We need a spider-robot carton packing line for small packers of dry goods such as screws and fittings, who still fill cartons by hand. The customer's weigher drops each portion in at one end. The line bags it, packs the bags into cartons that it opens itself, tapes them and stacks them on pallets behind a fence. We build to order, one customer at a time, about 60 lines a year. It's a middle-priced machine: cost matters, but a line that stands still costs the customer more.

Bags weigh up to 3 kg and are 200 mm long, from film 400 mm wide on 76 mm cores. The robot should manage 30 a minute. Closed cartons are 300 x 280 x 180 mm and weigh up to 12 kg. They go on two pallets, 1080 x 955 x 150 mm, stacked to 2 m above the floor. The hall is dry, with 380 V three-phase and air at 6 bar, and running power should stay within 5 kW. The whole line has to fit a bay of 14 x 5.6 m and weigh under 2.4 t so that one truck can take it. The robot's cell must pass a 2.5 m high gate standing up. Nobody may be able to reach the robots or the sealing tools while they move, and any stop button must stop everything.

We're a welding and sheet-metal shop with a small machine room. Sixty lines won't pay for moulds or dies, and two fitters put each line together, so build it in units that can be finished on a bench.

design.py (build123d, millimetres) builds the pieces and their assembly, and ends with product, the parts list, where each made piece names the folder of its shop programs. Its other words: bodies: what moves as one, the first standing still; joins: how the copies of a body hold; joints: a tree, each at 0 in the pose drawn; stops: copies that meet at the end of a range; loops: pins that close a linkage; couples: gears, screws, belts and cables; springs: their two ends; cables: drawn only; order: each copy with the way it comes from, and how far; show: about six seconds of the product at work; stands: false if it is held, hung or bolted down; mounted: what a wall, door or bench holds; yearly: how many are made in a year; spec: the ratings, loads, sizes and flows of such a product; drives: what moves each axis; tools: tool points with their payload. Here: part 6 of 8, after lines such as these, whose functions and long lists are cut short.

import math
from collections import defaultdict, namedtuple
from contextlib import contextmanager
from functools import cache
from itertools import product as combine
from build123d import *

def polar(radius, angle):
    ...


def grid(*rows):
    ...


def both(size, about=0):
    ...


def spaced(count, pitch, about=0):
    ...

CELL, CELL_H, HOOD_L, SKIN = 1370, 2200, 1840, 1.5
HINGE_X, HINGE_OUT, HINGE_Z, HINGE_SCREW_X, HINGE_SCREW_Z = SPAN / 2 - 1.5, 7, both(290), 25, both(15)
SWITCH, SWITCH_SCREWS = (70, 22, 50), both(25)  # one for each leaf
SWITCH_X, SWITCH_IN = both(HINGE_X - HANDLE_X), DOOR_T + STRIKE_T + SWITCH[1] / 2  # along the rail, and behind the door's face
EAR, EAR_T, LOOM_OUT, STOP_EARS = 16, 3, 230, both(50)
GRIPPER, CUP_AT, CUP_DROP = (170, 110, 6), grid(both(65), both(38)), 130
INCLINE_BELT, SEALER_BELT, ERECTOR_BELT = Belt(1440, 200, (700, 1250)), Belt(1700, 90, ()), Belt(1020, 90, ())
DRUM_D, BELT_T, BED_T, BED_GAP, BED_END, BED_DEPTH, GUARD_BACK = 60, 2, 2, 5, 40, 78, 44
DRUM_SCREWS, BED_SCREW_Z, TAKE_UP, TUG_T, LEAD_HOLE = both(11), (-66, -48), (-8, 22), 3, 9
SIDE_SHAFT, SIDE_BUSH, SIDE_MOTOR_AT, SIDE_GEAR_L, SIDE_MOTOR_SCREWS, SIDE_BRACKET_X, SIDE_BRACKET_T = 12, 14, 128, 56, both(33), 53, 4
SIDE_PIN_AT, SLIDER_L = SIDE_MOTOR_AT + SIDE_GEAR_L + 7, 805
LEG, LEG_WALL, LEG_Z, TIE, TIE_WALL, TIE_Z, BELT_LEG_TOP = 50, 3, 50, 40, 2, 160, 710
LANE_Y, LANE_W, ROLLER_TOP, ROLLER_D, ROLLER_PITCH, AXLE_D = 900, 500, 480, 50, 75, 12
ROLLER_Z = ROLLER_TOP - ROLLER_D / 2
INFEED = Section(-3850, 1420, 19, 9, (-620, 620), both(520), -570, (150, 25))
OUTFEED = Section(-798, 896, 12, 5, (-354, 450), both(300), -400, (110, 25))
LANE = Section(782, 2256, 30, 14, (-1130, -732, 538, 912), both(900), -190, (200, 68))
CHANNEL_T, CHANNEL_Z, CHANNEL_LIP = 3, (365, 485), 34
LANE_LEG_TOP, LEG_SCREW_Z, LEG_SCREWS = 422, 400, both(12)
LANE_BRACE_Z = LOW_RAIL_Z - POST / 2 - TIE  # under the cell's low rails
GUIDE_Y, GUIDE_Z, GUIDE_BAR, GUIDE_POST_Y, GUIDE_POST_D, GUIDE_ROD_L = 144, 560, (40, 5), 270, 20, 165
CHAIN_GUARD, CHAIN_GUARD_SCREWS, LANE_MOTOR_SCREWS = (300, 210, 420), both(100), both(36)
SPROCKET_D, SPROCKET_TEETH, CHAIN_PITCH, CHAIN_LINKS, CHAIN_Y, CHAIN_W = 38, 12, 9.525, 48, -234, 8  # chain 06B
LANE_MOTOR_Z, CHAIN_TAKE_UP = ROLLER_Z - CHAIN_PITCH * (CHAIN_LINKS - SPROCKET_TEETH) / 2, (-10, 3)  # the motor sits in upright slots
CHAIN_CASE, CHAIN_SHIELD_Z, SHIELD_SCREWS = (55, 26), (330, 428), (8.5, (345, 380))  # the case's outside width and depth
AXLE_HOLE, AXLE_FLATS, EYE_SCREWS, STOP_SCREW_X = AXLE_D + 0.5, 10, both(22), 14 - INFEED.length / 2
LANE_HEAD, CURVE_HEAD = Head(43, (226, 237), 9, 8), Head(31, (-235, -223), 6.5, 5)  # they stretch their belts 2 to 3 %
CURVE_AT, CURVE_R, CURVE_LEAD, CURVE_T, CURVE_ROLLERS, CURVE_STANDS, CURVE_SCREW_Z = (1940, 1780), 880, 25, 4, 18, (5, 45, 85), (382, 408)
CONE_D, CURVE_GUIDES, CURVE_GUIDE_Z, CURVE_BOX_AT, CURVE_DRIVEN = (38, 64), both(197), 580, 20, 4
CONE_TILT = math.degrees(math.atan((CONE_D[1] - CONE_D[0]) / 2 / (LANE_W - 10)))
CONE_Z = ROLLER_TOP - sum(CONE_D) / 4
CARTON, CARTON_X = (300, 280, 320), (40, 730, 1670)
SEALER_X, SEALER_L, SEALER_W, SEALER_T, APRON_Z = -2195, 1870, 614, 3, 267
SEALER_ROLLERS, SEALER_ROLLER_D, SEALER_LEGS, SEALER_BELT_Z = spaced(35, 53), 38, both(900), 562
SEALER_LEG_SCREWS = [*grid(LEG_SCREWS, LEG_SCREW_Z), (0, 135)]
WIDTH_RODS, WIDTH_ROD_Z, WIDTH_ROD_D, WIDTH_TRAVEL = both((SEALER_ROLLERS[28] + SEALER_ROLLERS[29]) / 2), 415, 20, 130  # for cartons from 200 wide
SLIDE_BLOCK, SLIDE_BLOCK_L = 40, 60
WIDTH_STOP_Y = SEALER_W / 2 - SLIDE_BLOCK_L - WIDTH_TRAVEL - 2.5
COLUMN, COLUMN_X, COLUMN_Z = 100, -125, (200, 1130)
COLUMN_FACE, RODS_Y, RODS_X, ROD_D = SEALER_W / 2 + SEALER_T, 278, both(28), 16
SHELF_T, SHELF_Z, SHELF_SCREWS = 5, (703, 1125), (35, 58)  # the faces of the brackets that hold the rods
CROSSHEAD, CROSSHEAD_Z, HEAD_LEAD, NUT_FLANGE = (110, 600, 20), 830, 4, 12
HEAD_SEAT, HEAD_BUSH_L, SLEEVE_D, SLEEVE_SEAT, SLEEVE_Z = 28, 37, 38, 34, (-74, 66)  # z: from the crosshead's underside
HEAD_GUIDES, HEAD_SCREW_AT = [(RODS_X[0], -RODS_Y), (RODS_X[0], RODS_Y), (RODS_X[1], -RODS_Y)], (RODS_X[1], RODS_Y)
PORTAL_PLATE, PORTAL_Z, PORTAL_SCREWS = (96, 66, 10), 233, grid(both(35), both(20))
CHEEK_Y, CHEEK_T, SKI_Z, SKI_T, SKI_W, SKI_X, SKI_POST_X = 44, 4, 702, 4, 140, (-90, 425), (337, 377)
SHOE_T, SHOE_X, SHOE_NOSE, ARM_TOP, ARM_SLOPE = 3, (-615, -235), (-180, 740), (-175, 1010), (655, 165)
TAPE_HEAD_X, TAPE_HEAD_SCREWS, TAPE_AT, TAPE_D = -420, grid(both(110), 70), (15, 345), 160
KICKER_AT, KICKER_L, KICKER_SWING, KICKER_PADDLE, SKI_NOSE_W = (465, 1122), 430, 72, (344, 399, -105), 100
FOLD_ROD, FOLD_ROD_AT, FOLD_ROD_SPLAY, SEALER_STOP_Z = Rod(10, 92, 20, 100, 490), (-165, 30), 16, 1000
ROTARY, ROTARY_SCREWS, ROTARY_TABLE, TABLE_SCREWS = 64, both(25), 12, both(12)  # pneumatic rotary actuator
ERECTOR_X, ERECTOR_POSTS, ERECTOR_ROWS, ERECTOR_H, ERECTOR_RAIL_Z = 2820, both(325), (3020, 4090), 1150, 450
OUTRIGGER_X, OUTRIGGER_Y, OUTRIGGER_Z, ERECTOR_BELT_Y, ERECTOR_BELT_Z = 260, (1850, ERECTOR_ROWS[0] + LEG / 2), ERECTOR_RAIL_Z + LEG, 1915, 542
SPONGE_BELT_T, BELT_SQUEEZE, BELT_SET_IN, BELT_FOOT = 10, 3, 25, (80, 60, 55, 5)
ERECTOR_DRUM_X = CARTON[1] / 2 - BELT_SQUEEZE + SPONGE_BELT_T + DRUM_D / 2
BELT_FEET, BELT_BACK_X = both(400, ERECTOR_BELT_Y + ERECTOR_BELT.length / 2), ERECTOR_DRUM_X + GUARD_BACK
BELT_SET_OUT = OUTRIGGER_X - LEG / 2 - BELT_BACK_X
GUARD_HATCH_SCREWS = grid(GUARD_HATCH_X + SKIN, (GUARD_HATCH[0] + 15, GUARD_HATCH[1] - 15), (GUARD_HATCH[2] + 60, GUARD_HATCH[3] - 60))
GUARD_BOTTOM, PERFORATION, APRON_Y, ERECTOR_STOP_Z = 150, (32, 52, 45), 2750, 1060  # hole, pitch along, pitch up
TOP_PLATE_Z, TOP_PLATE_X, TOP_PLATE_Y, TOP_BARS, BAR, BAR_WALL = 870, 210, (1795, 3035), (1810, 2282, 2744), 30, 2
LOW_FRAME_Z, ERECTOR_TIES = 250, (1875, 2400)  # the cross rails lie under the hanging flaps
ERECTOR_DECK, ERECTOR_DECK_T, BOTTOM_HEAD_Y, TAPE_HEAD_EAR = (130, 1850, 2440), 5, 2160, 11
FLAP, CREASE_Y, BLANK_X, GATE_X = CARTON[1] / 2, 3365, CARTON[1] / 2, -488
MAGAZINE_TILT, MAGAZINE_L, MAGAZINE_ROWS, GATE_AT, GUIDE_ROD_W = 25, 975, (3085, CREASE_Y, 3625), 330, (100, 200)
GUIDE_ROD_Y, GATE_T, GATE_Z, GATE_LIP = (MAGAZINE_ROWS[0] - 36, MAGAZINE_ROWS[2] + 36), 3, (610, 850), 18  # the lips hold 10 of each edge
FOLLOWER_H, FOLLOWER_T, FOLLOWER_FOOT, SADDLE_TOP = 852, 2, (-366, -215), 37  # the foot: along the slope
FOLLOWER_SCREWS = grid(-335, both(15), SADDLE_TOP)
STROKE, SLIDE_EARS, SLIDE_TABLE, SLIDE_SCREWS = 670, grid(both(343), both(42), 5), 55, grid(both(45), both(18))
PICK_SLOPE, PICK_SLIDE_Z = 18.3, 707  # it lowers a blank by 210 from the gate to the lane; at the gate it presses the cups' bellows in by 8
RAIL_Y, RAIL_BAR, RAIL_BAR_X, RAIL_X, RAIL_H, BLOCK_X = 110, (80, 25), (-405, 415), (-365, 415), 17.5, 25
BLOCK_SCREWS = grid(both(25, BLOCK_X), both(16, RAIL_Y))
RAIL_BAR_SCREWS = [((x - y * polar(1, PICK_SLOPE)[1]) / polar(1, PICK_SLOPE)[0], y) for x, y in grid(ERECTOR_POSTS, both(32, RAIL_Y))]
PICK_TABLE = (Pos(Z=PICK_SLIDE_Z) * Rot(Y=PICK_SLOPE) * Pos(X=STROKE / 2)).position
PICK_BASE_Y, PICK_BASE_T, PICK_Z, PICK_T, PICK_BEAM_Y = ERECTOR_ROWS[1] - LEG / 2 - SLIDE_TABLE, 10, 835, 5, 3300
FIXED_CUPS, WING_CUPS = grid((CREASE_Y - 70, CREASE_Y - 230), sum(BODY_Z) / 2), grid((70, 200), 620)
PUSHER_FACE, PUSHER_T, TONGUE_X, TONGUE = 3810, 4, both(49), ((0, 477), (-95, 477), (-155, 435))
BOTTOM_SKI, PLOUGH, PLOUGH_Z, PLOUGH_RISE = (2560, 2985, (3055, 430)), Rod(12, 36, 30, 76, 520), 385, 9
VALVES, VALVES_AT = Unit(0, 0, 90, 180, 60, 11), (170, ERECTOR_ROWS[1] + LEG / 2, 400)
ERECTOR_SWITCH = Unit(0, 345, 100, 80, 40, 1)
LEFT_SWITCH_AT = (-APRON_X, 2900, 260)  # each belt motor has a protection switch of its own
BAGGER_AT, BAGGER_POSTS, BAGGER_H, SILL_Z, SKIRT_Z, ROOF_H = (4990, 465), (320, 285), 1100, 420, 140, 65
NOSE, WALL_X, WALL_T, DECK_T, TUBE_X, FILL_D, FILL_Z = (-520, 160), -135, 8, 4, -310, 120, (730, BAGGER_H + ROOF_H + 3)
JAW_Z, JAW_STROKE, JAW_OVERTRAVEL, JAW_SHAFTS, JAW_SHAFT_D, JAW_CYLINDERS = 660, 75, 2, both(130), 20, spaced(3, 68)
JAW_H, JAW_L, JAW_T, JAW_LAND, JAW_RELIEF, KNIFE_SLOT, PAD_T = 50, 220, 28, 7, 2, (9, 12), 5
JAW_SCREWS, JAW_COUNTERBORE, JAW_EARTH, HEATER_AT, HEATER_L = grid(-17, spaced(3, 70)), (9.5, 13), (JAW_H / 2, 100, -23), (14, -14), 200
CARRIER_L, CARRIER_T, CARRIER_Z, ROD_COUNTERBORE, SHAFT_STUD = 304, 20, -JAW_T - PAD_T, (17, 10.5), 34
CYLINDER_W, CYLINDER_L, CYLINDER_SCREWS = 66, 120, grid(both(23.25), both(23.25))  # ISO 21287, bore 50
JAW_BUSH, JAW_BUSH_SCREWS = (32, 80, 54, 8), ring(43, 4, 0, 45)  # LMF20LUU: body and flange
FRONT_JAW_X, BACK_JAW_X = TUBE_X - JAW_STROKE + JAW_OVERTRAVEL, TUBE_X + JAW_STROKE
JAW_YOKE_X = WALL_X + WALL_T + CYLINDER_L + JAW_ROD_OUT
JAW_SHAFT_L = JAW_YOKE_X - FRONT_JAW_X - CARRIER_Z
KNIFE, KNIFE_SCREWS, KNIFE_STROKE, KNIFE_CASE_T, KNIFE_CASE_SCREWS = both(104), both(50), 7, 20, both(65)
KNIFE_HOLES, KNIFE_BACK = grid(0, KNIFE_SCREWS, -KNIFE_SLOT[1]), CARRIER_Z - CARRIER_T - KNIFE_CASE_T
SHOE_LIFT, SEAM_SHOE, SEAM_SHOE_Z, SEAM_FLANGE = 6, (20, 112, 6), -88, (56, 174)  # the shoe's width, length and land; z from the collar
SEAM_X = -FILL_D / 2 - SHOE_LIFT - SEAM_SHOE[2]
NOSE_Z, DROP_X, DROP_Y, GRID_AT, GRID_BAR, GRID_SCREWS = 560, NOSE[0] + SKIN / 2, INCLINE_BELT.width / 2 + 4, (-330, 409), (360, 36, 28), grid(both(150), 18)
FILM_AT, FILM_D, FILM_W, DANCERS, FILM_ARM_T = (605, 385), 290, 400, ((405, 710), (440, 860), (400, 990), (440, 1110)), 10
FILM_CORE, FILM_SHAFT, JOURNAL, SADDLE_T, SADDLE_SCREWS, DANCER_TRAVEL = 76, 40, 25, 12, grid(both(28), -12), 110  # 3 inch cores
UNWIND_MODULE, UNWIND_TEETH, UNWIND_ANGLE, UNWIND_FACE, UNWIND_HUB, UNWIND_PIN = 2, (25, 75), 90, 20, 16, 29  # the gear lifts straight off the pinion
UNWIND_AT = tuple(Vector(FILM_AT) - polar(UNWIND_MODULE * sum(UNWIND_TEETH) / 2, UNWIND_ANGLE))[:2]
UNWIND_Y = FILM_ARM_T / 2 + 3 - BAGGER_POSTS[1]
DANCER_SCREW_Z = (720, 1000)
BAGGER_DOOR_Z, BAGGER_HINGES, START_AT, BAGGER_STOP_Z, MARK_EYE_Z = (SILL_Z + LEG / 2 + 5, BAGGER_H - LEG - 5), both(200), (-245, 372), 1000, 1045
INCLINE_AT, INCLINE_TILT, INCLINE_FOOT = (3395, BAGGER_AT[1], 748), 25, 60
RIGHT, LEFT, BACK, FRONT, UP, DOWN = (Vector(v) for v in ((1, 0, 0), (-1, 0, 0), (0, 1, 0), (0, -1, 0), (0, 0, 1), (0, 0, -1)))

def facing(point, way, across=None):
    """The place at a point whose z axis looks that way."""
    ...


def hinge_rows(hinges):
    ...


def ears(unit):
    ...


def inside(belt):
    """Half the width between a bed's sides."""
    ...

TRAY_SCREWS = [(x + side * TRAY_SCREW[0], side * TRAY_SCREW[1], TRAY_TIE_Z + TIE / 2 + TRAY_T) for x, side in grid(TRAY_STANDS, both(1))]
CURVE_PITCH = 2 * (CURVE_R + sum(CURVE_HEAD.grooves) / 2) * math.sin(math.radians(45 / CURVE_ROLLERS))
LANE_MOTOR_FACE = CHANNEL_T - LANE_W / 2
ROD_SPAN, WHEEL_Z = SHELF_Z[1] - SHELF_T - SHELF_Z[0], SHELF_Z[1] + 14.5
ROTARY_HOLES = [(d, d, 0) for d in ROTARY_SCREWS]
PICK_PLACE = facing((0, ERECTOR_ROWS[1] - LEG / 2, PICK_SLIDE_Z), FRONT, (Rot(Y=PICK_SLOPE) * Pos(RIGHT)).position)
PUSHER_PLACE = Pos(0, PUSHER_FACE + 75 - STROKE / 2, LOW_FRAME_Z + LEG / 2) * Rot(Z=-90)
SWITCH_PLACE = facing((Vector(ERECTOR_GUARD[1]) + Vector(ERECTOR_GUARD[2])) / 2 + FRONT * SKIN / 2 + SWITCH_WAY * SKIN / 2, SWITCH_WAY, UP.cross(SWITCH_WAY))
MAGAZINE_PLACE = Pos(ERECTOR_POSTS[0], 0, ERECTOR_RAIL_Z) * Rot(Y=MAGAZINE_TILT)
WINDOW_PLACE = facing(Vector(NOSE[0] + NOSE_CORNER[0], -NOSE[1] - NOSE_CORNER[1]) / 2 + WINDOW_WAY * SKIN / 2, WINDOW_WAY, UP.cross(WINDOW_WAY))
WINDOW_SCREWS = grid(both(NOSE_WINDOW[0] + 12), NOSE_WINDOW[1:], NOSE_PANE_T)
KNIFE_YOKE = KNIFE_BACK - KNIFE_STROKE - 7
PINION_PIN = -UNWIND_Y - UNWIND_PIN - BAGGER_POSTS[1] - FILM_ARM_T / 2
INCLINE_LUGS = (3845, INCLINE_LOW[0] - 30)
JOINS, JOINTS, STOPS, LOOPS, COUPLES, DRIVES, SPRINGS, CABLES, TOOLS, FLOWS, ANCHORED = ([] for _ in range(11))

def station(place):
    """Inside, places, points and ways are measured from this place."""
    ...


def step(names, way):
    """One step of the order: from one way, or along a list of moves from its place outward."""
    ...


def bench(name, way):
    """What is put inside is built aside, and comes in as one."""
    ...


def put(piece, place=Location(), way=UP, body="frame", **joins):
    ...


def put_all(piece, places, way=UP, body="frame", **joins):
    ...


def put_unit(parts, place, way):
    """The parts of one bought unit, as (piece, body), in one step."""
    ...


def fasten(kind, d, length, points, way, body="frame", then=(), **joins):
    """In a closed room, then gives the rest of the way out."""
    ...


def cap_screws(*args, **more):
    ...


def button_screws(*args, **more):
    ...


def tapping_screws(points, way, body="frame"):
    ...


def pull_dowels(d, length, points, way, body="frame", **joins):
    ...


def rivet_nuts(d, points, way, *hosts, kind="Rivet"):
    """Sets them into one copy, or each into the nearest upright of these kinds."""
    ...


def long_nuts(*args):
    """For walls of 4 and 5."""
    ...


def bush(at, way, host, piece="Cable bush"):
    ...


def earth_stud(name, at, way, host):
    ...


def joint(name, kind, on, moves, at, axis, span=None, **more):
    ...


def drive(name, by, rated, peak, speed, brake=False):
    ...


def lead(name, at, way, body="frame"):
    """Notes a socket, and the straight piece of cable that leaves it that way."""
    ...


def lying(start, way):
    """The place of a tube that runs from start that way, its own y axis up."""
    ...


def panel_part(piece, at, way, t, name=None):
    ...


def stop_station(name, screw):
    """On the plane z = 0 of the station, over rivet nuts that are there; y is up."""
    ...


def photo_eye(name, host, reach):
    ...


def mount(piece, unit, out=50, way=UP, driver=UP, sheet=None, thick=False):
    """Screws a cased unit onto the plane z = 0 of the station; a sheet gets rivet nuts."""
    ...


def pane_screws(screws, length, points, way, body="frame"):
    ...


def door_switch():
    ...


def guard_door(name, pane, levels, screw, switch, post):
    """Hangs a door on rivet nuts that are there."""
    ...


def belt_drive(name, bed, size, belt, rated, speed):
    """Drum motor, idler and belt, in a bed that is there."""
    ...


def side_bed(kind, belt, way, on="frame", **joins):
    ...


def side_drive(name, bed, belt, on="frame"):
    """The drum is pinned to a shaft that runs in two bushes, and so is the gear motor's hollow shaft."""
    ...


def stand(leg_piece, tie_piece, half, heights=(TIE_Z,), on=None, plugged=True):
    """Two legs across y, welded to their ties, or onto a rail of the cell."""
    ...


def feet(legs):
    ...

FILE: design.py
def roller_section(kind, section, way):
    """Channels, rollers, drive and guides, screwed onto stands that are there. Gives the rollers by their x."""
    name, xs, outside = f"{kind.lower()} rollers", spaced(section.rollers, ROLLER_PITCH), LANE_W / 2 + CHANNEL_T
    along_y = lambda x, z=ROLLER_Z: facing((x, 0, z), BACK, RIGHT)

    def side(turn):
        with bench(f"{kind.lower()} side {turn}", (Rot(Z=turn) * Pos(FRONT)).position), station(Rot(Z=turn)):
            channel = put(f"{kind} channel")
            put_all("Guide post", [Pos(x, -GUIDE_POST_Y, CHANNEL_Z[1]) for x in section.guides], weld=channel)
            with bench(f"{kind.lower()} guide {turn}", BACK * 150):
                bar = put(f"{kind} guide", facing((0, -GUIDE_Y, GUIDE_Z), *((LEFT, DOWN) if turn else (RIGHT, UP))))
                put_all("Guide rod", [facing((x, -GUIDE_Y - GUIDE_BAR[1], GUIDE_Z), FRONT) for x in section.guides], FRONT, weld=bar)
            put_all("Star knob", [Pos(x, -GUIDE_POST_Y, GUIDE_Z + 6) for x in section.guides])
        return channel

    screws = [x + dx for x, dx in grid(section.stands, LEG_SCREWS) if abs(x + dx) < section.length / 2]
    belts = [Pos(x, LANE_HEAD.grooves[k % 2], ROLLER_Z) for k, x in enumerate(xs[:-1])]
    with station(Pos(section.x, LANE_Y)):
        for out in (FRONT, BACK):
            rivet_nuts(6, grid(screws, out.Y * LANE_W / 2, LEG_SCREW_Z), out, "Lane leg", "Short lane leg")
        with bench(name, way):
            channel, driven = side(0), xs.pop(section.driven)
            with station(Pos(X=driven)):
                with bench(f"{kind.lower()} chain guard", BACK):
                    guard = put("Chain guard")
                    put_all("Chain cheek", [Pos(Y=CHAIN_Y) * Rot(Z=turn) for turn in (0, 180)], BACK, weld=guard)
                    rivet_nuts(6, grid(CHAIN_GUARD_SCREWS, -LANE_W / 2, LEG_SCREW_Z), FRONT, guard)
                button_screws(6, 16, grid(CHAIN_GUARD_SCREWS, -outside, LEG_SCREW_Z), FRONT)
                _, shell = put_unit([("Drive roller axle", "frame"), ("Drive roller", f"{name} head")], along_y(0), BACK)
            rollers = put_all("Lane roller", [along_y(x) for x in xs], BACK)
            put_all("Roller belt", belts, "wound")
            far = side(180)
            with station(Pos(section.eye, GUIDE_POST_Y, CHANNEL_Z[1])):
                photo_eye(f"{kind.lower()} eye", far, 25)
            if section is INFEED:
                for y, host in zip(both(GUIDE_POST_Y), (channel, far)):
                    rivet_nuts(6, [(STOP_SCREW_X, y, CHANNEL_Z[1])], UP, host)
                put("Carton stop", way=LEFT)
                button_screws(6, 16, grid(STOP_SCREW_X, both(GUIDE_POST_Y), CHANNEL_Z[1] + CHANNEL_T), UP)
        for out in (FRONT, BACK):
            button_screws(6, 16, grid(screws, out.Y * outside, LEG_SCREW_Z), out * 20)
        with station(Pos(X=driven)):
            motor = put_unit([("Lane motor", "frame"), ("Lane motor shaft", f"{name} motor")], along_y(0, LANE_MOTOR_Z), [BACK * 370, UP * 20, BACK * 500])
            pane_screws(button_screws, 16, grid(LANE_MOTOR_SCREWS, -LANE_W / 2, [LANE_MOTOR_Z + z for z in LANE_MOTOR_SCREWS]), FRONT)
            chain = put("Lane chain", Pos(0, CHAIN_Y, LANE_MOTOR_Z) * Rot(Y=-90), "wound")
            with station(Pos(Y=CHAIN_Y)):
                put("Chain shield", way=[BACK * 60, RIGHT * 200, DOWN * 130, FRONT * 400])
                for out in (LEFT, RIGHT):
                    tapping_screws(grid(out.X * (CHAIN_CASE[0] / 2 + BED_T), *SHIELD_SCREWS), out * 20)
            joint(name, "hinge", "frame", f"{name} motor", (0, CHAIN_Y + 25, LANE_MOTOR_Z), FRONT)
            joint(f"{name} head", "hinge", "frame", f"{name} head", (0, 0, ROLLER_Z), FRONT)
            COUPLES.append({"follows": f"{name} head", "drive": name, "between": [shell, motor[1]], "belt": chain})
            drive(name, motor, 8, 14, 660)
            lead(name, (0, LANE_MOTOR_FACE + 230, LANE_MOTOR_Z), BACK * 60)
    return {section.x + x: name for x, name in zip(xs, rollers)}

def roller_lane():
    sides = both((LANE_W - LEG) / 2)
    for kind, section in (("Infeed", INFEED), ("Outfeed", OUTFEED)):
        with station(Pos(section.x, LANE_Y)):
            legs = []
            for x in section.stands:
                with station(Pos(X=x)):
                    legs += stand("Lane leg", "Lane tie", LANE_W / 2)
            for k, out in enumerate((FRONT, BACK)):
                put(f"{kind} brace", lying((section.stands[0] + LEG / 2, sides[k], TIE_Z), RIGHT), out, weld=legs[k::2])
            feet(legs)
    with station(Pos(LANE.x, LANE_Y)):  # the lane shares its first stand with the outfeed
        braces = [put("Lane brace", lying((LANE.stands[0] + LEG / 2, y, LANE_BRACE_Z), RIGHT), RIGHT * 2100, weld=first) for y, first in zip(sides, legs[2:])]
        with station(Pos(X=LANE.stands[-1])):
            legs = stand("Lane leg", "Lane tie", LANE_W / 2)
        JOINS.extend([brace, last, "weld"] for brace, last in zip(braces, legs))
        feet(legs)
    with station(Pos(Y=LANE_Y)):
        put("Cable tray", way=UP * 150)
        tapping_screws(TRAY_SCREWS, UP)
    rollers = roller_section("Lane", LANE, [UP * 240, RIGHT * 2400])
    roller_section("Outfeed", OUTFEED, UP * 250)
    roller_section("Infeed", INFEED, UP * 250)
    return rollers


def cartons(rollers):
    for x in CARTON_X:
        put("Carton", Pos(x, LANE_Y, ROLLER_TOP), UP * 200, rests=[name for at, name in rollers.items() if abs(at - x) < CARTON[0] / 2 - 5])


def roller_curve():
    """At each angle, x runs outward from the lane's middle."""
    ray = lambda angle: Rot(Z=angle - 90) * Pos(X=CURVE_R)
    with station(Pos(*CURVE_AT)):
        for angle in CURVE_STANDS:
            with station(ray(angle) * Rot(Z=90)):
                feet(stand("Lane leg", "Lane tie", LANE_W / 2, plugged=False))
                for out in (FRONT, BACK):
                    rivet_nuts(6, grid(0, out.Y * LANE_W / 2, CURVE_SCREW_Z), out, "Lane leg")

        def side(kind, sign):
            with bench(f"{kind.lower()} curve", UP * 250):
                sheet = put(f"{kind} curve side")
                stays = put_all("Curve stay", [ray(a) * Rot(Z=90 + 90 * sign) * Pos(X=-LANE_W / 2) for a in CURVE_STANDS], weld=sheet)
                put(f"{kind} curve guide", weld=stays)
            for angle in CURVE_STANDS:
                with station(ray(angle)):
                    button_screws(6, 16, grid(sign * (LANE_W / 2 + CURVE_T) + 0.2 * (sign > 0), 0, CURVE_SCREW_Z), RIGHT * sign)
            return sheet

        sides, way = [side("Inner", -1), side("Outer", 1)], [LEFT * 71, UP * 620]
        for k, angle in enumerate(spaced(CURVE_ROLLERS, 90 / CURVE_ROLLERS, 45)):
            with station(ray(angle) * Pos(Z=CONE_Z) * Rot(Y=90 + CONE_TILT)):
                if k == CURVE_DRIVEN:
                    motor = put_unit([("Motor roller axle", "frame"), ("Motor roller", "curve rollers")], Location(), way)
                    JOINS.extend([motor[0], sheet, "rests"] for sheet in sides)
                    joint("curve rollers", "hinge", "frame", "curve rollers", (0, 0, 0), UP)
                    drive("curve rollers", motor, 3, 6, 660)
                    lead("curve rollers", (0, 0, LANE_W / 2 + 5), UP * 40)
                else:
                    put("Curve roller", way=way, rests=sides)
        heads = [Pos(Z=CONE_Z) * Rot(Y=CONE_TILT) * Pos(X=z - 0.6) * Rot(Z=90) * Pos(X=-CURVE_PITCH / 2) for z in CURVE_HEAD.grooves]
        put_all("Curve belt", [ray(a) * heads[k % 2] for k, a in enumerate(spaced(CURVE_ROLLERS - 1, 90 / CURVE_ROLLERS, 45))], "wound")
        with station(ray(CURVE_BOX_AT) * Pos(X=LANE_W / 2 + CURVE_T + 0.2)):
            long_nuts(5, grid(0, 0, CURVE_SCREW_Z), RIGHT, sides[1])
            box = put("Curve box", way=RIGHT)
            lead(f"{box}.0", (0, 0, 215), DOWN * 60)
            lead(f"{box}.1", (18, 60, 360), UP * 40)
            button_screws(5, 16, grid(3, 0, CURVE_SCREW_Z), RIGHT)


def rotary(name, on, span, rated, way):
    """An actuator whose face is z = 0, under a plate of that station; its table is a body of this name."""
    parts = put_unit([("Rotary case", on), ("Rotary table", name)], Location(), way)
    joint(name, "hinge", on, name, (0, 0, 0), DOWN, span)
    drive(name, parts, rated, rated, 180)
    for port, z in (("out", -25), ("back", -50)):
        lead(f"{name} {port}", (0, -ROTARY / 2, z), FRONT * 40, on)


def sealer_head():
    """The taping and folding head, with its rods and lead screw. Gives the nut, the screw, and the screw's x and y."""
    body = "sealer head"
    beam = put("Crosshead", Pos(COLUMN_X, 0, CROSSHEAD_Z), body=body)
    for side in (-1, 1):
        put("Fold rod", facing((FOLD_ROD_AT[0], side * FOLD_ROD_AT[1], CROSSHEAD_Z), DOWN, polar(1, side * FOLD_ROD_SPLAY)), DOWN, body, weld=beam)
    cheeks = [put("Head cheek", Pos(Y=y), way * 300, body, weld=beam) for y, way in ((-CHEEK_Y - CHEEK_T, FRONT), (CHEEK_Y, BACK))]
    (x, z), (run, rise) = ARM_TOP, ARM_SLOPE
    top = put("Arm top", facing((x, 0, z), (-rise, 0, run), (run, 0, rise)), UP, body, weld=cheeks)
    put("Flap ski", way=DOWN, body=body, weld=put("Ski post", way=DOWN * 140, body=body, weld=top))
    put("Head shoe", way=DOWN, body=body, weld=cheeks)
    with station(Pos(TAPE_HEAD_X, 0, SKI_Z)):
        head = put("Top tape head", way=UP * 200, body=body)
        for out in (FRONT, BACK):
            button_screws(6, 12, [(x, out.Y * (CHEEK_Y + CHEEK_T), z) for x, z in TAPE_HEAD_SCREWS], out, body)
        put("Tape roll", facing((TAPE_AT[0], 24, TAPE_AT[1]), FRONT), FRONT, body, press=head)  # on a sprung hub that turns
    with station(facing((KICKER_AT[0], -CHEEK_Y, KICKER_AT[1]), FRONT, RIGHT)):
        rotary("kicker", body, [0, KICKER_SWING], 9, [DOWN * 14, RIGHT * 120])
        button_screws(5, 16, [(x, y, CHEEK_T) for x, y, _ in ROTARY_HOLES], UP, body)
        put("Kicker", Pos(Z=ROTARY_TABLE), UP, "kicker")
        button_screws(6, 12, grid(TABLE_SCREWS, 0, ROTARY_TABLE + 3), UP, "kicker")
    with station(Pos(X=COLUMN_X)):
        for spot in HEAD_GUIDES:  # set with retaining compound, and lined up on the rods while it cures
            with station(Pos(*spot, CROSSHEAD_Z)):
                sleeve = put("Guide sleeve", way=DOWN * 80, body=body, glue=beam)
                put("Head bush", Pos(Z=SLEEVE_Z[0]), DOWN, body, glue=sleeve)
                put("Head bush", Pos(Z=SLEEVE_Z[1] - HEAD_BUSH_L), UP, body, glue=sleeve)
        put_all("Head rod", [Pos(*p, SHELF_Z[0]) for p in HEAD_GUIDES], UP * 220)
        nut, screw = put("Head nut", Pos(*HEAD_SCREW_AT, CROSSHEAD_Z), None, body, press=beam), put("Head screw", Pos(*HEAD_SCREW_AT, SHELF_Z[0]), None, "handwheel")
    step([nut, screw], DOWN * 420)
    return nut, screw, (COLUMN_X + HEAD_SCREW_AT[0], HEAD_SCREW_AT[1])


def side_belts():
    """Both belts on their rods; each is slid in to the carton and clamped."""
    across = lambda x, out: facing((x, out.Y * SEALER_W / 2, WIDTH_ROD_Z), -out, UP.cross(-out))
    rods = put_all("Width rod", [facing((x, 0, WIDTH_ROD_Z), BACK, RIGHT) for x in WIDTH_RODS])
    for name, out in (("front", FRONT), ("back", BACK)):
        body = f"{name} carriage"
        pins = [fasten("Dowel", 5, 28, [(x - 14, out.Y * WIDTH_STOP_Y, WIDTH_ROD_Z)], RIGHT, press=rod)[0] for x, rod in zip(WIDTH_RODS, rods)]
        with bench(body, out * 80):
            blocks = put_all("Slide block", [across(x, out) for x in WIDTH_RODS], body=body)
            posts = [put("Slide post", Pos(x, out.Y * (SEALER_W - SLIDE_BLOCK_L) / 2), body=body, weld=slide) for x, slide in zip(WIDTH_RODS, blocks)]
            with station(facing((sum(SEALER_ROLLERS[1:3]) / 2, out.Y * (SEALER_W / 2 - GUARD_BACK), SEALER_BELT_Z), -out, RIGHT)):
                side_drive(f"{name} sealer belt", side_bed("Sealer", SEALER_BELT, UP * 120, body, weld=posts), SEALER_BELT, body)
        knobs = put_all("Star knob", [facing((x, out.Y * (SEALER_W - SLIDE_BLOCK_L) / 2, WIDTH_ROD_Z - WIDTH_ROD_D / 2), DOWN) for x in WIDTH_RODS], DOWN, body)
        joint(body, "slide", "frame", body, (WIDTH_RODS[0], out.Y * (SEALER_W - SLIDE_BLOCK_L) / 2, WIDTH_ROD_Z), -out, [0, WIDTH_TRAVEL], holds_by=[knobs[0], rods[0]])
        STOPS.append({"joint": body, "at": WIDTH_TRAVEL, "between": [blocks[0], pins[0]]})


def carton_sealer():
    with station(Pos(SEALER_X, LANE_Y)):
        for x in SEALER_LEGS:
            with station(Pos(X=x)):
                feet(stand("Lane leg", "Sealer tie", SEALER_W / 2))
        for turn, out in ((0, FRONT), (180, BACK)):
            screws = [(x + dx, z) for x, (dx, z) in combine(SEALER_LEGS, SEALER_LEG_SCREWS)]
            rivet_nuts(6, [(x, out.Y * SEALER_W / 2, z) for x, z in screws], out, "Lane leg")
            with bench(f"sealer side {turn}", out):
                side = put("Sealer side", Rot(Z=turn))
                with station(Pos(X=COLUMN_X) * Rot(Z=turn)):
                    column = put("Sealer column", Pos(0, -COLUMN_FACE - COLUMN / 2, COLUMN_Z[0]), FRONT, weld=side)
                    put("Column plug", Pos(0, -COLUMN_FACE - COLUMN / 2, COLUMN_Z[1]), press=column)
                    long_nuts(6, grid(0, -COLUMN_FACE, [z - dz for z in SHELF_Z for dz in SHELF_SCREWS]) + [(x, -COLUMN_FACE, PORTAL_Z + z) for x, z in PORTAL_SCREWS], BACK, column)
                    if not turn:
                        with station(facing((-COLUMN / 2, -COLUMN_FACE - COLUMN / 2, SEALER_STOP_Z), LEFT, FRONT)):
                            long_nuts(6, grid(0, STOP_EARS, 0), UP, column)
                            stop_station("sealer stop", 20)
                    put("Rod shelf", Pos(0, -COLUMN_FACE, SHELF_Z[0]), BACK)
                    button_screws(6, 20, grid(0, SHELF_T - COLUMN_FACE, [SHELF_Z[0] - z for z in SHELF_SCREWS]), BACK)
            button_screws(6, 16, [(x, out.Y * COLUMN_FACE, z) for x, z in screws], out)
            if not turn:
                with bench("side belts", BACK * 700):
                    side_belts()
                put_all("Sealer roller", [facing((x, 0, ROLLER_TOP - SEALER_ROLLER_D / 2), BACK) for x in SEALER_ROLLERS], BACK)
            button_screws(8, 16, grid(WIDTH_RODS, out.Y * COLUMN_FACE, WIDTH_ROD_Z), out)
        with station(Pos(COLUMN_X, 0, PORTAL_Z)):
            face = COLUMN_FACE - PORTAL_PLATE[2]
            with bench("portal beam", DOWN * 80):
                beam = put("Erector cross rail", lying((0, -face, 0), BACK))
                for out in (FRONT, BACK):
                    put("Portal plate", lying(out * face, out), out, weld=beam)
            for out in (FRONT, BACK):
                cap_screws(6, 25, [(x, out.Y * face, z) for x, z in PORTAL_SCREWS], -out)
        with bench("sealer head", UP * 480):
            nut, screw, (x, y) = sealer_head()
        for turn in (0, 180):
            with station(Pos(X=COLUMN_X) * Rot(Z=turn)):
                put("Rod shelf", Pos(0, -COLUMN_FACE, SHELF_Z[1]), UP * 180)
                button_screws(6, 20, grid(0, SHELF_T - COLUMN_FACE, [SHELF_Z[1] - z for z in SHELF_SCREWS]), BACK)
        washer = put("Friction washer", Pos(x, y, SHELF_Z[1]))
        wheel = put("Handwheel", Pos(x, y, WHEEL_Z), UP, "handwheel")
        fasten("Dowel", 5, 28, [(x - 14, y, WHEEL_Z)], RIGHT, "handwheel", press=[wheel, screw])
        low, high = SHELF_Z[0] - CROSSHEAD_Z - SLEEVE_Z[0], SHELF_Z[1] - SHELF_T - CROSSHEAD_Z - SLEEVE_Z[1]
        joint("handwheel", "hinge", "frame", "handwheel", (x, y, SHELF_Z[1]), UP, [low * 360 / HEAD_LEAD, high * 360 / HEAD_LEAD], holds_by=[washer, wheel])
        joint("sealer head", "slide", "frame", "sealer head", (COLUMN_X, 0, CROSSHEAD_Z), UP, [low, high])
        COUPLES.append({"follows": "sealer head", "drive": "handwheel", "ratio": HEAD_LEAD / 360, "between": [nut, screw], "unit": True})


def erector_frame():
    """Welded, then coated. Gives the rear posts, the pusher's rails, the side guard, and the outriggers."""
    (left, right), (front, back) = ERECTOR_POSTS, ERECTOR_ROWS
    posts = [put("Pick post", Pos(x, y, LEG_Z) * Rot(Z=turn)) for y, turn in zip(ERECTOR_ROWS, (180, 0)) for x in ERECTOR_POSTS]
    cross = [put("Erector cross rail", lying((left + LEG / 2, y, z), RIGHT), weld=ends) for y, z, ends in
             ((front, LOW_FRAME_Z, posts[:2]), (back, LOW_FRAME_Z, posts[2:]), (front, ERECTOR_H - LEG / 2, posts[:2]))]
    put("Pusher rail", facing((right, front + LEG / 2, ERECTOR_RAIL_Z), BACK, RIGHT), RIGHT, weld=posts[1::2])
    rests = put_all("Pusher rail", [lying((x, front + LEG / 2, LOW_FRAME_Z), BACK) for _, x, _ in SLIDE_EARS[:2]], weld=cross[:2])
    with station(MAGAZINE_PLACE):
        sill = put("Pusher rail", facing((0, front + LEG / 2, 0), BACK, RIGHT), LEFT, weld=posts[::2])
        beams = put_all("Magazine beam", [lying((-LEG / 2, y, 0), LEFT) for y in MAGAZINE_ROWS], LEFT, weld=sill)
        end = put("Magazine end", Pos(X=-LEG / 2 - MAGAZINE_L) * Pos(Y=sum(GUIDE_ROD_Y)) * Rot(Z=180), LEFT, weld=beams)
    for piece, beam, row, out, y, z in zip(("Magazine gate", "Rear gate"), beams[::2], MAGAZINE_ROWS[::2], (FRONT, BACK), GUIDE_ROD_Y, GUIDE_ROD_W):
        gate = put(piece, facing((0, row + out.Y * LEG / 2, 0), FRONT, RIGHT), out, weld=beam)
        with station(MAGAZINE_PLACE):
            put("Magazine rod", facing((-GATE_AT, y, z), LEFT), out, weld=[end, gate])
    stubs = put_all("Outrigger stub", [Pos(x, front, LOW_FRAME_Z + LEG / 2) for x in both(OUTRIGGER_X)], weld=cross[0])
    outriggers = [put("Outrigger", lying((x, OUTRIGGER_Y[0], OUTRIGGER_Z), BACK), weld=stub) for x, stub in zip(both(OUTRIGGER_X), stubs)]
    legs = [put("Outrigger leg", Pos(x, APRON_Y + LEG / 2, LEG_Z), FRONT, weld=beam) for x, beam in zip(both(OUTRIGGER_X), outriggers)]
    ties = put_all("Erector cross rail", [lying((left + LEG / 2, y, ERECTOR_RAIL_Z), RIGHT) for y in ERECTOR_TIES], DOWN, weld=outriggers)
    put("Erector apron", way=FRONT * 260, weld=legs)
    put("Erector deck", weld=ties)
    put("Bottom ski", weld=put("Ski web", weld=cross[0]))
    for stub, out in zip(stubs, (LEFT, RIGHT)):
        put("Flap plough", facing(out * (OUTRIGGER_X - LEG / 2) + (0, front, PLOUGH_Z), -out, (Rot(X=-PLOUGH_RISE) * Pos(FRONT)).position), out * -20, weld=stub)
    rails = []
    for x in both(TOP_PLATE_X):
        hanger = put("Top hanger", Pos(x, front, TOP_PLATE_Z + BAR), DOWN, weld=cross[2])
        rails.append(put("Top rail", lying((x, TOP_PLATE_Y[0], TOP_PLATE_Z + BAR / 2), BACK), DOWN, weld=hanger))
    put_all("Top bar", [lying((BAR / 2 - TOP_PLATE_X, y, TOP_PLATE_Z + BAR / 2), RIGHT) for y in TOP_BARS], weld=rails)
    put("Hold down shoe", way=DOWN, weld=put("Hold down plate", way=DOWN, weld=rails))
    put("Erector rear guard", way=BACK, weld=[posts[2], cross[1]])
    guard = put("Erector side guard", way=RIGHT * 120, weld=posts[1::2])
    earth_stud("erector", (right, front + LEG / 2, ERECTOR_SWITCH.z - 60), BACK, posts[1])
    feet(posts + legs)
    for post, (y, x) in zip(posts, grid(ERECTOR_ROWS, ERECTOR_POSTS)):
        put("Post plug", Pos(x, y, ERECTOR_H), press=post)
    for (beam, x), (y, out) in combine(zip(outriggers, both(OUTRIGGER_X)), zip(OUTRIGGER_Y, (FRONT, BACK))):
        put("Post plug", lying((x, y, OUTRIGGER_Z), out), out, press=beam)
    for (tie, y), out in combine(zip(ties, ERECTOR_TIES), (LEFT, RIGHT)):
        put("Post plug", lying((out.X * (right - LEG / 2), y, ERECTOR_RAIL_Z), out), out, press=tie)
    for (rail, x), (y, out) in combine(zip(rails, both(TOP_PLATE_X)), zip(TOP_PLATE_Y, (FRONT, BACK))):
        put("Rail plug", lying((x, y, TOP_PLATE_Z + BAR / 2), out), out, press=rail)
    with station(MAGAZINE_PLACE * Pos(Y=CREASE_Y)):
        put("Follower saddle", body="follower")
    follower = put("Stack follower", way=UP * 300, body="follower")
    with station(MAGAZINE_PLACE * Pos(Y=CREASE_Y)):
        button_screws(6, 12, [(x, y, z + FOLLOWER_T) for x, y, z in FOLLOWER_SCREWS], UP, "follower")
        span = LEG / 2 + MAGAZINE_L + FOLLOWER_FOOT[0]
        joint("follower", "slide", "frame", "follower", (sum(FOLLOWER_FOOT) / 2, 0, 0), LEFT, [0, span], holds_by="load", lifts_off=True)
        STOPS.extend([{"joint": "follower", "at": 0, "between": [follower, gate]}, {"joint": "follower", "at": span, "between": [follower, end]}])
    return posts[2:], rests, guard, outriggers


def erector_belt(name, out, outrigger):
    """The bed is slid to the carton on its feet, and clamped."""
    body, top = f"{name} erector bed", OUTRIGGER_Z + LEG / 2
    drum = facing((out.X * ERECTOR_DRUM_X, ERECTOR_BELT_Y, ERECTOR_BELT_Z), -out, BACK)
    rivet_nuts(6, grid(out.X * OUTRIGGER_X, BELT_FEET, top), UP, outrigger)
    with bench(body, [BACK * 15, UP * 190, FRONT * 1300]):
        with station(drum):
            bed = side_bed("Erector", ERECTOR_BELT, UP, body)
        foot, _ = put_all("Belt foot", [facing((out.X * BELT_BACK_X, y, top), UP, out) for y in BELT_FEET], out, body, weld=bed)
        with station(drum):
            side_drive(f"{name} erector belt", bed, ERECTOR_BELT, body)
    screw, _ = pane_screws(cap_screws, 25, grid(out.X * OUTRIGGER_X, BELT_FEET, top + BELT_FOOT[3]), UP)
    joint(body, "slide", "frame", body, (out.X * OUTRIGGER_X, BELT_FEET[0], top), -out, [-BELT_SET_OUT, BELT_SET_IN], holds_by=[screw, foot])
    STOPS.extend([{"joint": body, "at": -BELT_SET_OUT, "between": [bed, outrigger]}, {"joint": body, "at": BELT_SET_IN, "between": [foot, screw]}])


def rodless(name, at, hosts):
    """A cylinder on the plane z = 0 of the station, with its table at that place of the stroke."""
    for ear, host in zip(SLIDE_EARS, hosts):
        rivet_nuts(6, [(*ear[:2], 0)], UP, host)
    parts = [put("Pusher cylinder", way=None), put("Pusher ram", Pos(X=at), None, name)]
    step(parts, UP)
    button_screws(6, 16, SLIDE_EARS, UP)
    joint(name, "slide", "frame", name, (at, 0, 20), RIGHT, both(STROKE / 2, -at))
    drive(name, parts, 290, 290, 800)
    for port, x in zip(("out", "back"), both(STROKE / 2 + 75)):
        lead(f"{name} {port}", (x, 0, 40), UP * 10)


def pick_rail(posts):
    """On the pick slide's plane."""
    for spot, post in zip(RAIL_BAR_SCREWS, posts):
        rivet_nuts(6, [(*spot, 0)], UP, post)
    put_unit([("Pick rail", "frame"), ("Rail block", "pick slide")], Location(), UP)
    cap_screws(6, 40, [(*p, RAIL_BAR[1]) for p in RAIL_BAR_SCREWS], UP)


def pick_carriage():
    body, rear, face = "pick slide", PICK_BASE_Y - PICK_BASE_T, BLANK_X + CUP_DROP
    with bench("pick carriage", FRONT):
        with station(PICK_PLACE * Pos(Z=SLIDE_TABLE)):
            base = put("Pick base", body=body)
        with station(Pos(-PICK_TABLE.X, 0, PICK_SLIDE_Z - PICK_TABLE.Z)):
            upright = put("Pick upright", Pos(PICK_TABLE.X, rear - TIE / 2, PICK_TABLE.Z - TIE), FRONT, body, weld=base)
            beam = put("Pick beam", lying((PICK_TABLE.X, PICK_BEAM_Y, PICK_Z + TIE / 2), BACK), FRONT, body, weld=upright)
            put("Cup bar", way=DOWN, body=body, weld=put("Pick plate", Pos(BLANK_X, CREASE_Y, PICK_Z), DOWN, body, weld=beam))
            with station(facing((BLANK_X, CREASE_Y, PICK_Z), DOWN, RIGHT)):
                rotary("pick arm", body, [0, 90], 9, DOWN * 30)
                button_screws(5, 16, [(x, y, PICK_T) for x, y, _ in ROTARY_HOLES], UP, body)
            put("Pick arm", Pos(BLANK_X, CREASE_Y), DOWN, "pick arm")
            button_screws(6, 12, grid(both(TABLE_SCREWS[1], BLANK_X), CREASE_Y, PICK_Z - ROTARY_TABLE - 4), DOWN, "pick arm")
            for on, cups, t in ((body, FIXED_CUPS, PICK_T), ("pick arm", [(CREASE_Y + y, z) for y, z in WING_CUPS], 4)):
                put_all("Suction cup", [facing((face, *p), RIGHT, UP) for p in cups], LEFT, on)
                put_all("Cup nut", [facing((face + t, *p), RIGHT) for p in cups], RIGHT * 20, on)
                for k, (y, z) in enumerate(cups):
                    lead(f"{on} cup {k}", (face - 18, y, z + 16), UP * 50, on)
    with station(PICK_PLACE * Pos(Z=SLIDE_TABLE + PICK_BASE_T)):
        button_screws(5, 16, [(*p, 0) for p in BLOCK_SCREWS], UP, body)
        button_screws(6, 20, [(*p, 0) for p in SLIDE_SCREWS], UP, body)


def carton_erector():
    """The pick slide brings a blank from the magazine, the pick arm swings it open, and the pusher drives it over the folders into the belts."""
    with station(Pos(X=ERECTOR_X)):
        posts, rests, guard, outriggers = erector_frame()
        with station(Pos(0, BOTTOM_HEAD_Y, ROLLER_TOP) * Rot(Z=90) * Rot(X=180)):
            head = put("Bottom tape head", way=[UP * 60, FRONT * 600])
            button_screws(5, 16, grid(both(170), 0, ERECTOR_DECK_T + TAPE_HEAD_EAR), UP)
            put("Tape roll", facing((TAPE_AT[0], 24, TAPE_AT[1]), FRONT), FRONT, press=head)  # on a sprung hub that turns
        for name, out, outrigger in zip(("left", "right"), (LEFT, RIGHT), outriggers):
            erector_belt(name, out, outrigger)
        with station(facing(VALVES_AT, FRONT, RIGHT)):
            mount("Valve block", VALVES, 60, driver=UP * 20, sheet="Erector rear guard-1")
        with station(PUSHER_PLACE):
            rodless("pusher", -STROKE / 2, rests * 2)
        with bench("pusher plate", UP):
            plate = put("Pusher plate", body="pusher")
            put_all("Flap tongue", [Pos(x, PUSHER_FACE) for x in TONGUE_X], FRONT, "pusher", weld=plate)
        with station(PUSHER_PLACE * Pos(-STROKE / 2, 0, SLIDE_TABLE + PUSHER_T)):
            button_screws(6, 12, [(*p, 0) for p in SLIDE_SCREWS], UP, "pusher")
        with station(PICK_PLACE):
            rodless("pick slide", 0, sorted(posts * 2))
            pick_rail(sorted(posts * 2))
        pick_carriage()
        with station(SWITCH_PLACE):
            panel_part("Stop button", (0, ERECTOR_STOP_Z, 0), UP, SKIN, "erector stop")
        for name, place, sheet, t in (("right", SWITCH_PLACE * Pos(Y=ERECTOR_SWITCH.z), guard, SKIN), ("left", facing(LEFT_SWITCH_AT, LEFT, FRONT), "Erector apron-1", BED_T)):
            with station(place):
                bush((0, 0, -t), DOWN, sheet)
                put("Erector switch")
                tapping_screws(ears(ERECTOR_SWITCH), UP)
                for side, y in zip(("load", "supply"), both(10)):
                    lead(f"{name} switch {side}", (0, y, 10), DOWN * 70)
        put("Guard hatch", way=RIGHT)
        tapping_screws(GUARD_HATCH_SCREWS, RIGHT)


def take_away():
    side = inside(INCLINE_BELT) + BED_T
    with bench("take-away", [RIGHT * 80, UP * 300]):
        with station(Pos(*INCLINE_AT) * Rot(Y=INCLINE_TILT)):
            bed = put("Incline bed")
            for turn in (0, 180):
                with station(Pos(X=INCLINE_BELT.length / 2) * Rot(Z=turn)):
                    put("Incline guide", Pos(Y=side), BACK, weld=bed)
            belt_drive("incline belt", bed, "Narrow", INCLINE_BELT, 4, 760)
            put_all("Guard pillar", [facing((x, BED_T - side, z), BACK) for x, z in grid(INCLINE_BELT.stands, BED_SCREW_Z[0])], DOWN)
        for out, turn in ((FRONT, 180), (BACK, 0)):
            with bench(f"incline side {turn}", out):
                plate = put("Incline side", Pos(Y=INCLINE_AT[1] + out.Y * (side + 1.5) - 1.5))
                ANCHORED.extend(put_all("Anchor lug", [Pos(x, INCLINE_AT[1] + out.Y * (side + 3)) * Rot(Z=turn) for x in INCLINE_LUGS], out, weld=plate))
        with station(Pos(*INCLINE_AT) * Rot(Y=INCLINE_TILT)):
            for out in (FRONT, BACK):
                button_screws(6, 16, grid(INCLINE_BELT.stands, out.Y * (side + 3), BED_SCREW_Z[0]), out)


def flat_cylinder(name, on, newtons, stroke):
    drive(name, put_unit([("Knife cylinder", on), ("Knife ram", name)], Location(), DOWN * 50), newtons, newtons, 300)
    joint(name, "slide", on, name, (0, KNIFE_SCREWS[0], KNIFE_BACK + 10), UP, [0, stroke])
    for port, y, rise in (("out", 15, 20), ("back", -15, 30)):
        lead(f"{name} {port}", (18, y, KNIFE_BACK + 10), RIGHT * rise, on)


def bag_knife(jaw):
    """It is fired when the shut jaws have sealed the film."""
    flat_cylinder("knife", jaw, 250, KNIFE_STROKE)
    cap_screws(5, 30, grid(0, KNIFE_CASE_SCREWS, KNIFE_BACK), DOWN * 35, jaw)
    put("Bag knife", way=UP * 20, body="knife")
    cap_screws(4, 80, grid(0, KNIFE_SCREWS, KNIFE_YOKE), DOWN * 85, "knife")


def sealing_jaw(body):
    """On its carrier, in the jaw's own station."""
    (x, z), sideways = HEATER_AT, [UP * 30, FRONT * 700]
    put("Jaw pad", Pos(Z=CARRIER_Z), sideways, body)
    with bench(f"{body} bar", sideways):
        put("Sealing jaw", body=body)
        put("Jaw heater", facing((x, HEATER_L / 2, z), FRONT), BACK * JAW_L, body)
        button_screws(4, 16, [(x + 21, JAW_L / 2 - 30, z), JAW_EARTH], RIGHT, body)
    cap_screws(5, 30, [(*p, -JAW_COUNTERBORE[1]) for p in JAW_SCREWS], UP * 50, body, [FRONT * 700])
    lead(body, (x, HEATER_L / 2, z), BACK * 65, body)
    lead(f"{body} earth", RIGHT * 4 + JAW_EARTH, RIGHT * 20, body)


def jaw_set():
    """The two shafts run in ball bushes on the wall, and tie the front jaw to the yoke; the back jaw rides on its two piston rods."""
    behind, units = WALL_X + WALL_T, []
    for y, (body, x, way) in zip(JAW_CYLINDERS, (("back jaw", behind, LEFT), ("front jaw", behind + CYLINDER_L, RIGHT), ("back jaw", behind, LEFT))):
        with station(facing((x, y, JAW_Z), way, UP)):
            units.append(put_unit([("Jaw cylinder", "frame"), ("Jaw ram", body)], Location(), UP * way.X * 520))
            for port, z in (("out", 22 - CYLINDER_L), ("back", -12)):
                lead(f"{units[-1][0]} {port}", (CYLINDER_W / 2, 0, z), RIGHT * 25)
        cap_screws(8, 20, [(WALL_X, y + u, JAW_Z + v) for u, v in CYLINDER_SCREWS], LEFT * 30)
    for y in JAW_SHAFTS:
        put("Jaw bush", facing((WALL_X, y, JAW_Z), LEFT, UP), [LEFT * 140, FRONT * 700])
        button_screws(5, 16, [(WALL_X - JAW_BUSH[3], y + u, JAW_Z + v) for u, v, _ in JAW_BUSH_SCREWS], LEFT * 20)
    with station(facing((BACK_JAW_X, 0, JAW_Z), LEFT, UP)):
        put("Back carrier", Pos(Z=CARRIER_Z), [UP * 40, FRONT * 700], "back jaw")
        cap_screws(10, 25, grid(0, JAW_CYLINDERS[::2], CARRIER_Z - ROD_COUNTERBORE[1]), UP * 40, "back jaw")
        sealing_jaw("back jaw")
    with bench("front jaw", [UP * 70, RIGHT * 190, FRONT * 700]), station(facing((FRONT_JAW_X, 0, JAW_Z), RIGHT, UP)):
        put("Front carrier", Pos(Z=CARRIER_Z), body="front jaw")
        sealing_jaw("front jaw")
        bag_knife("front jaw")
    put_all("Jaw shaft", [facing((JAW_YOKE_X - JAW_SHAFT_L, y, JAW_Z), RIGHT, UP) for y in JAW_SHAFTS], RIGHT * 800, "front jaw")
    put("Front carrier", facing((JAW_YOKE_X + CARRIER_T, 0, JAW_Z), RIGHT, UP), RIGHT * 320, "front jaw")
    cap_screws(10, 25, [(JAW_YOKE_X + CARRIER_T - ROD_COUNTERBORE[1], 0, JAW_Z)], RIGHT, "front jaw")
    for x, out, way in ((JAW_YOKE_X - JAW_SHAFT_L - CARRIER_T, LEFT, [LEFT * 20, UP * 60, RIGHT * 210, FRONT * 700]), (JAW_YOKE_X + CARRIER_T, RIGHT, RIGHT * 20)):
        put_all("Cup nut", [facing((x, y, JAW_Z), out) for y in JAW_SHAFTS], way, "front jaw")
    for body, y, way, unit, newtons in (("back jaw", JAW_CYLINDERS[0], LEFT, units[0], 2350), ("front jaw", JAW_SHAFTS[0], RIGHT, units[1], 1180)):  # the back jaw's two cylinders share one valve
        joint(body, "slide", "frame", body, (WALL_X, y, JAW_Z), way, [0, JAW_STROKE])
        drive(body, unit, newtons, newtons, 300)

def seam_shoe():
    """In the collar's station. Its cylinder gets 1.5 bar from a regulator. Gives the shoe."""
    body = "seam shoe"
    with station(facing((SEAM_X, 0, SEAM_SHOE_Z), RIGHT, BACK)):
        with bench(body, [UP * 200, LEFT * 700]):
            flat_cylinder(body, "frame", 60, SHOE_LIFT)
            shoe = put("Seam heater", body=body)
            cap_screws(4, 80, grid(0, KNIFE_SCREWS, KNIFE_YOKE), DOWN * 85, body)
        cap_screws(5, 30, grid(0, KNIFE_CASE_SCREWS, KNIFE_BACK + KNIFE_CASE_T), UP * 35)
        for name, y in ((shoe, 10), ("seam earth", -10)):
            lead(name, (SEAM_SHOE[0] / 2, y, -KNIFE_SLOT[1] / 2), RIGHT * 50, body)
    return shoe


def drop_shaft(wall):
    """Chute, walls and floors, welded to the bagger's wall. Gives the walls."""
    over_belt = [UP * 400, LEFT * 600]
    chute = put("Bag chute", way=over_belt, weld=wall)
    cheeks = put_all("Drop cheek", [Pos(Y=y) for y in both(DROP_Y + SKIN / 2)], over_belt, weld=[wall, chute])
    for cheek, out, turn in zip(cheeks, (FRONT, BACK), (180, 0)):
        put("Nose floor", Pos(Z=NOSE_Z + SKIN / 2) * Rot(X=turn), [UP * 20, out * -60, LEFT * 450], weld=[wall, cheek])
    return cheeks


def light_grid():
    for name, out in (("front grid", FRONT), ("back grid", BACK)):
        with station(facing((GRID_AT[0], out.Y * (DROP_Y + SKIN), GRID_AT[1]), out, UP.cross(out))):
            put("Light grid", way=[UP * 50, RIGHT * out.Y * 400])
            for x, y in GRID_SCREWS:
                button_screws(5, 16, [(x, y, -SKIN)], DOWN * 40, then=[LEFT * (x + out.Y * 80), BACK * 330, DOWN * out.Y * 700])
            lead(name, (out.Y * (20 - GRID_BAR[0] / 2), -GRID_BAR[1] / 4, GRID_BAR[2] / 2), FRONT * 60)


def film_unwind():
    (px, py), (x, z), (u, v) = BAGGER_POSTS, FILM_AT, UNWIND_AT
    for out in (FRONT, BACK):
        rivet_nuts(6, grid(px, out.Y * (py + LEG / 2), DANCER_SCREW_Z), out, "Film post")
        plate = put("Dancer plate", Pos(Y=out.Y * (py + LEG / 2 + 2.5) - 2.5), out)
        button_screws(6, 16, grid(px, out.Y * (py + LEG / 2 + 5), DANCER_SCREW_Z), out)
        if out == FRONT:
            with station(facing((px + LEG / 2, -py, DANCERS[0][1]), RIGHT, DOWN)):
                photo_eye("dancer eye", "Film post-1", 45)
            floating, *fixed = [facing((a, 0, b), BACK) for a, b in DANCERS]
            dancer = put("Dancer roller", floating, BACK, "dancer")
            put_all("Dancer roller", fixed, BACK)
        with station(facing((x, out.Y * (py + FILM_ARM_T / 2), z), out, UP.cross(out))):
            put("Film saddle")
            cap_screws(5, 20, [(*p, SADDLE_T) for p in SADDLE_SCREWS], UP)
    joint("dancer", "slide", "frame", "dancer", (DANCERS[0][0], 0, DANCERS[0][1]), UP, [0, DANCER_TRAVEL], holds_by="load")
    STOPS.extend({"joint": "dancer", "at": end, "between": [dancer, plate]} for end in (0, DANCER_TRAVEL))
    with bench("film", UP * 100):
        spindle = put("Film spindle", facing((x, 0, z), BACK, RIGHT), body="film roll")
        gear = put("Unwind gear", facing((x, UNWIND_Y, z), BACK, RIGHT), FRONT * 80, "film roll")
        for out in (LEFT, RIGHT):
            pull_dowels(6, 20, [(x + out.X * FILM_SHAFT / 4, UNWIND_Y + UNWIND_PIN, z)], out * 30, "film roll", press=[gear, spindle])
        put("Film collar", facing((x, -FILM_W / 2, z), FRONT), BACK * 540, "film roll", clamp=spindle)
        put("Film roll", facing((x, -FILM_W / 2, z), BACK), BACK * 520, "film roll")
        put("Film collar", facing((x, FILM_W / 2, z), BACK), BACK * 140, "film roll", clamp=spindle)
    away = polar(6, 180 + UNWIND_ANGLE)
    pinion = put("Unwind pinion", facing((u, UNWIND_Y, v), BACK, RIGHT), [Vector(away[0], 0, away[1]), LEFT * 100, DOWN * 150], "unwind")
    with station(facing((u, -py - FILM_ARM_T / 2, v), FRONT, LEFT)):
        motor = put_unit([("Side motor", "frame"), ("Side motor hub", "unwind")], Location(), UP * 80)
        button_screws(5, 16, grid(0, SIDE_MOTOR_SCREWS, 6), UP)
        shaft = put("Unwind shaft", way=UP * 130, body="unwind")
        fasten("Dowel", 5, 28, [(-14, 0, PINION_PIN)], RIGHT * 40, "unwind", press=[pinion, shaft])
        fasten("Dowel", 5, 28, [(14, 0, SIDE_PIN_AT - SIDE_MOTOR_AT)], LEFT * 30, "unwind", press=[motor[1], shaft])
        lead("unwind", (155, 0, SIDE_GEAR_L / 2 + 3), RIGHT * 25)
    joint("unwind", "hinge", "frame", "unwind", (u, -py, v), FRONT)
    joint("film roll", "hinge", "frame", "film roll", (x, 0, z), FRONT, lifts_off=True)
    COUPLES.append({"follows": "film roll", "drive": "unwind", "ratio": -UNWIND_TEETH[0] / UNWIND_TEETH[1], "between": [gear, pinion]})
    drive("unwind", motor, 4, 8, 640)


def bagger_guards():
    (px, py), middle = BAGGER_POSTS, sum(BAGGER_DOOR_Z) / 2
    with station(WINDOW_PLACE):
        put("Nose pane")
        tapping_screws(WINDOW_SCREWS, UP)
    with station(facing((px - LEG / 2, SWITCH_IN - py - LEG / 2, middle), LEFT, UP)):
        rivet_nuts(5, grid(SWITCH_SCREWS, 0, 0), UP, "Film post-1")
        switch = door_switch()
    with station(Pos(LEG / 2 + 1.5 - px, -py - LEG / 2 - HINGE_OUT, middle)):
        rivet_nuts(6, grid(-HINGE_SCREW_X, HINGE_OUT, hinge_rows(BAGGER_HINGES)), FRONT, "Bagger post-1")
        guard_door("bagger door", "Bagger door", BAGGER_HINGES, 16, switch, "Bagger post-1")
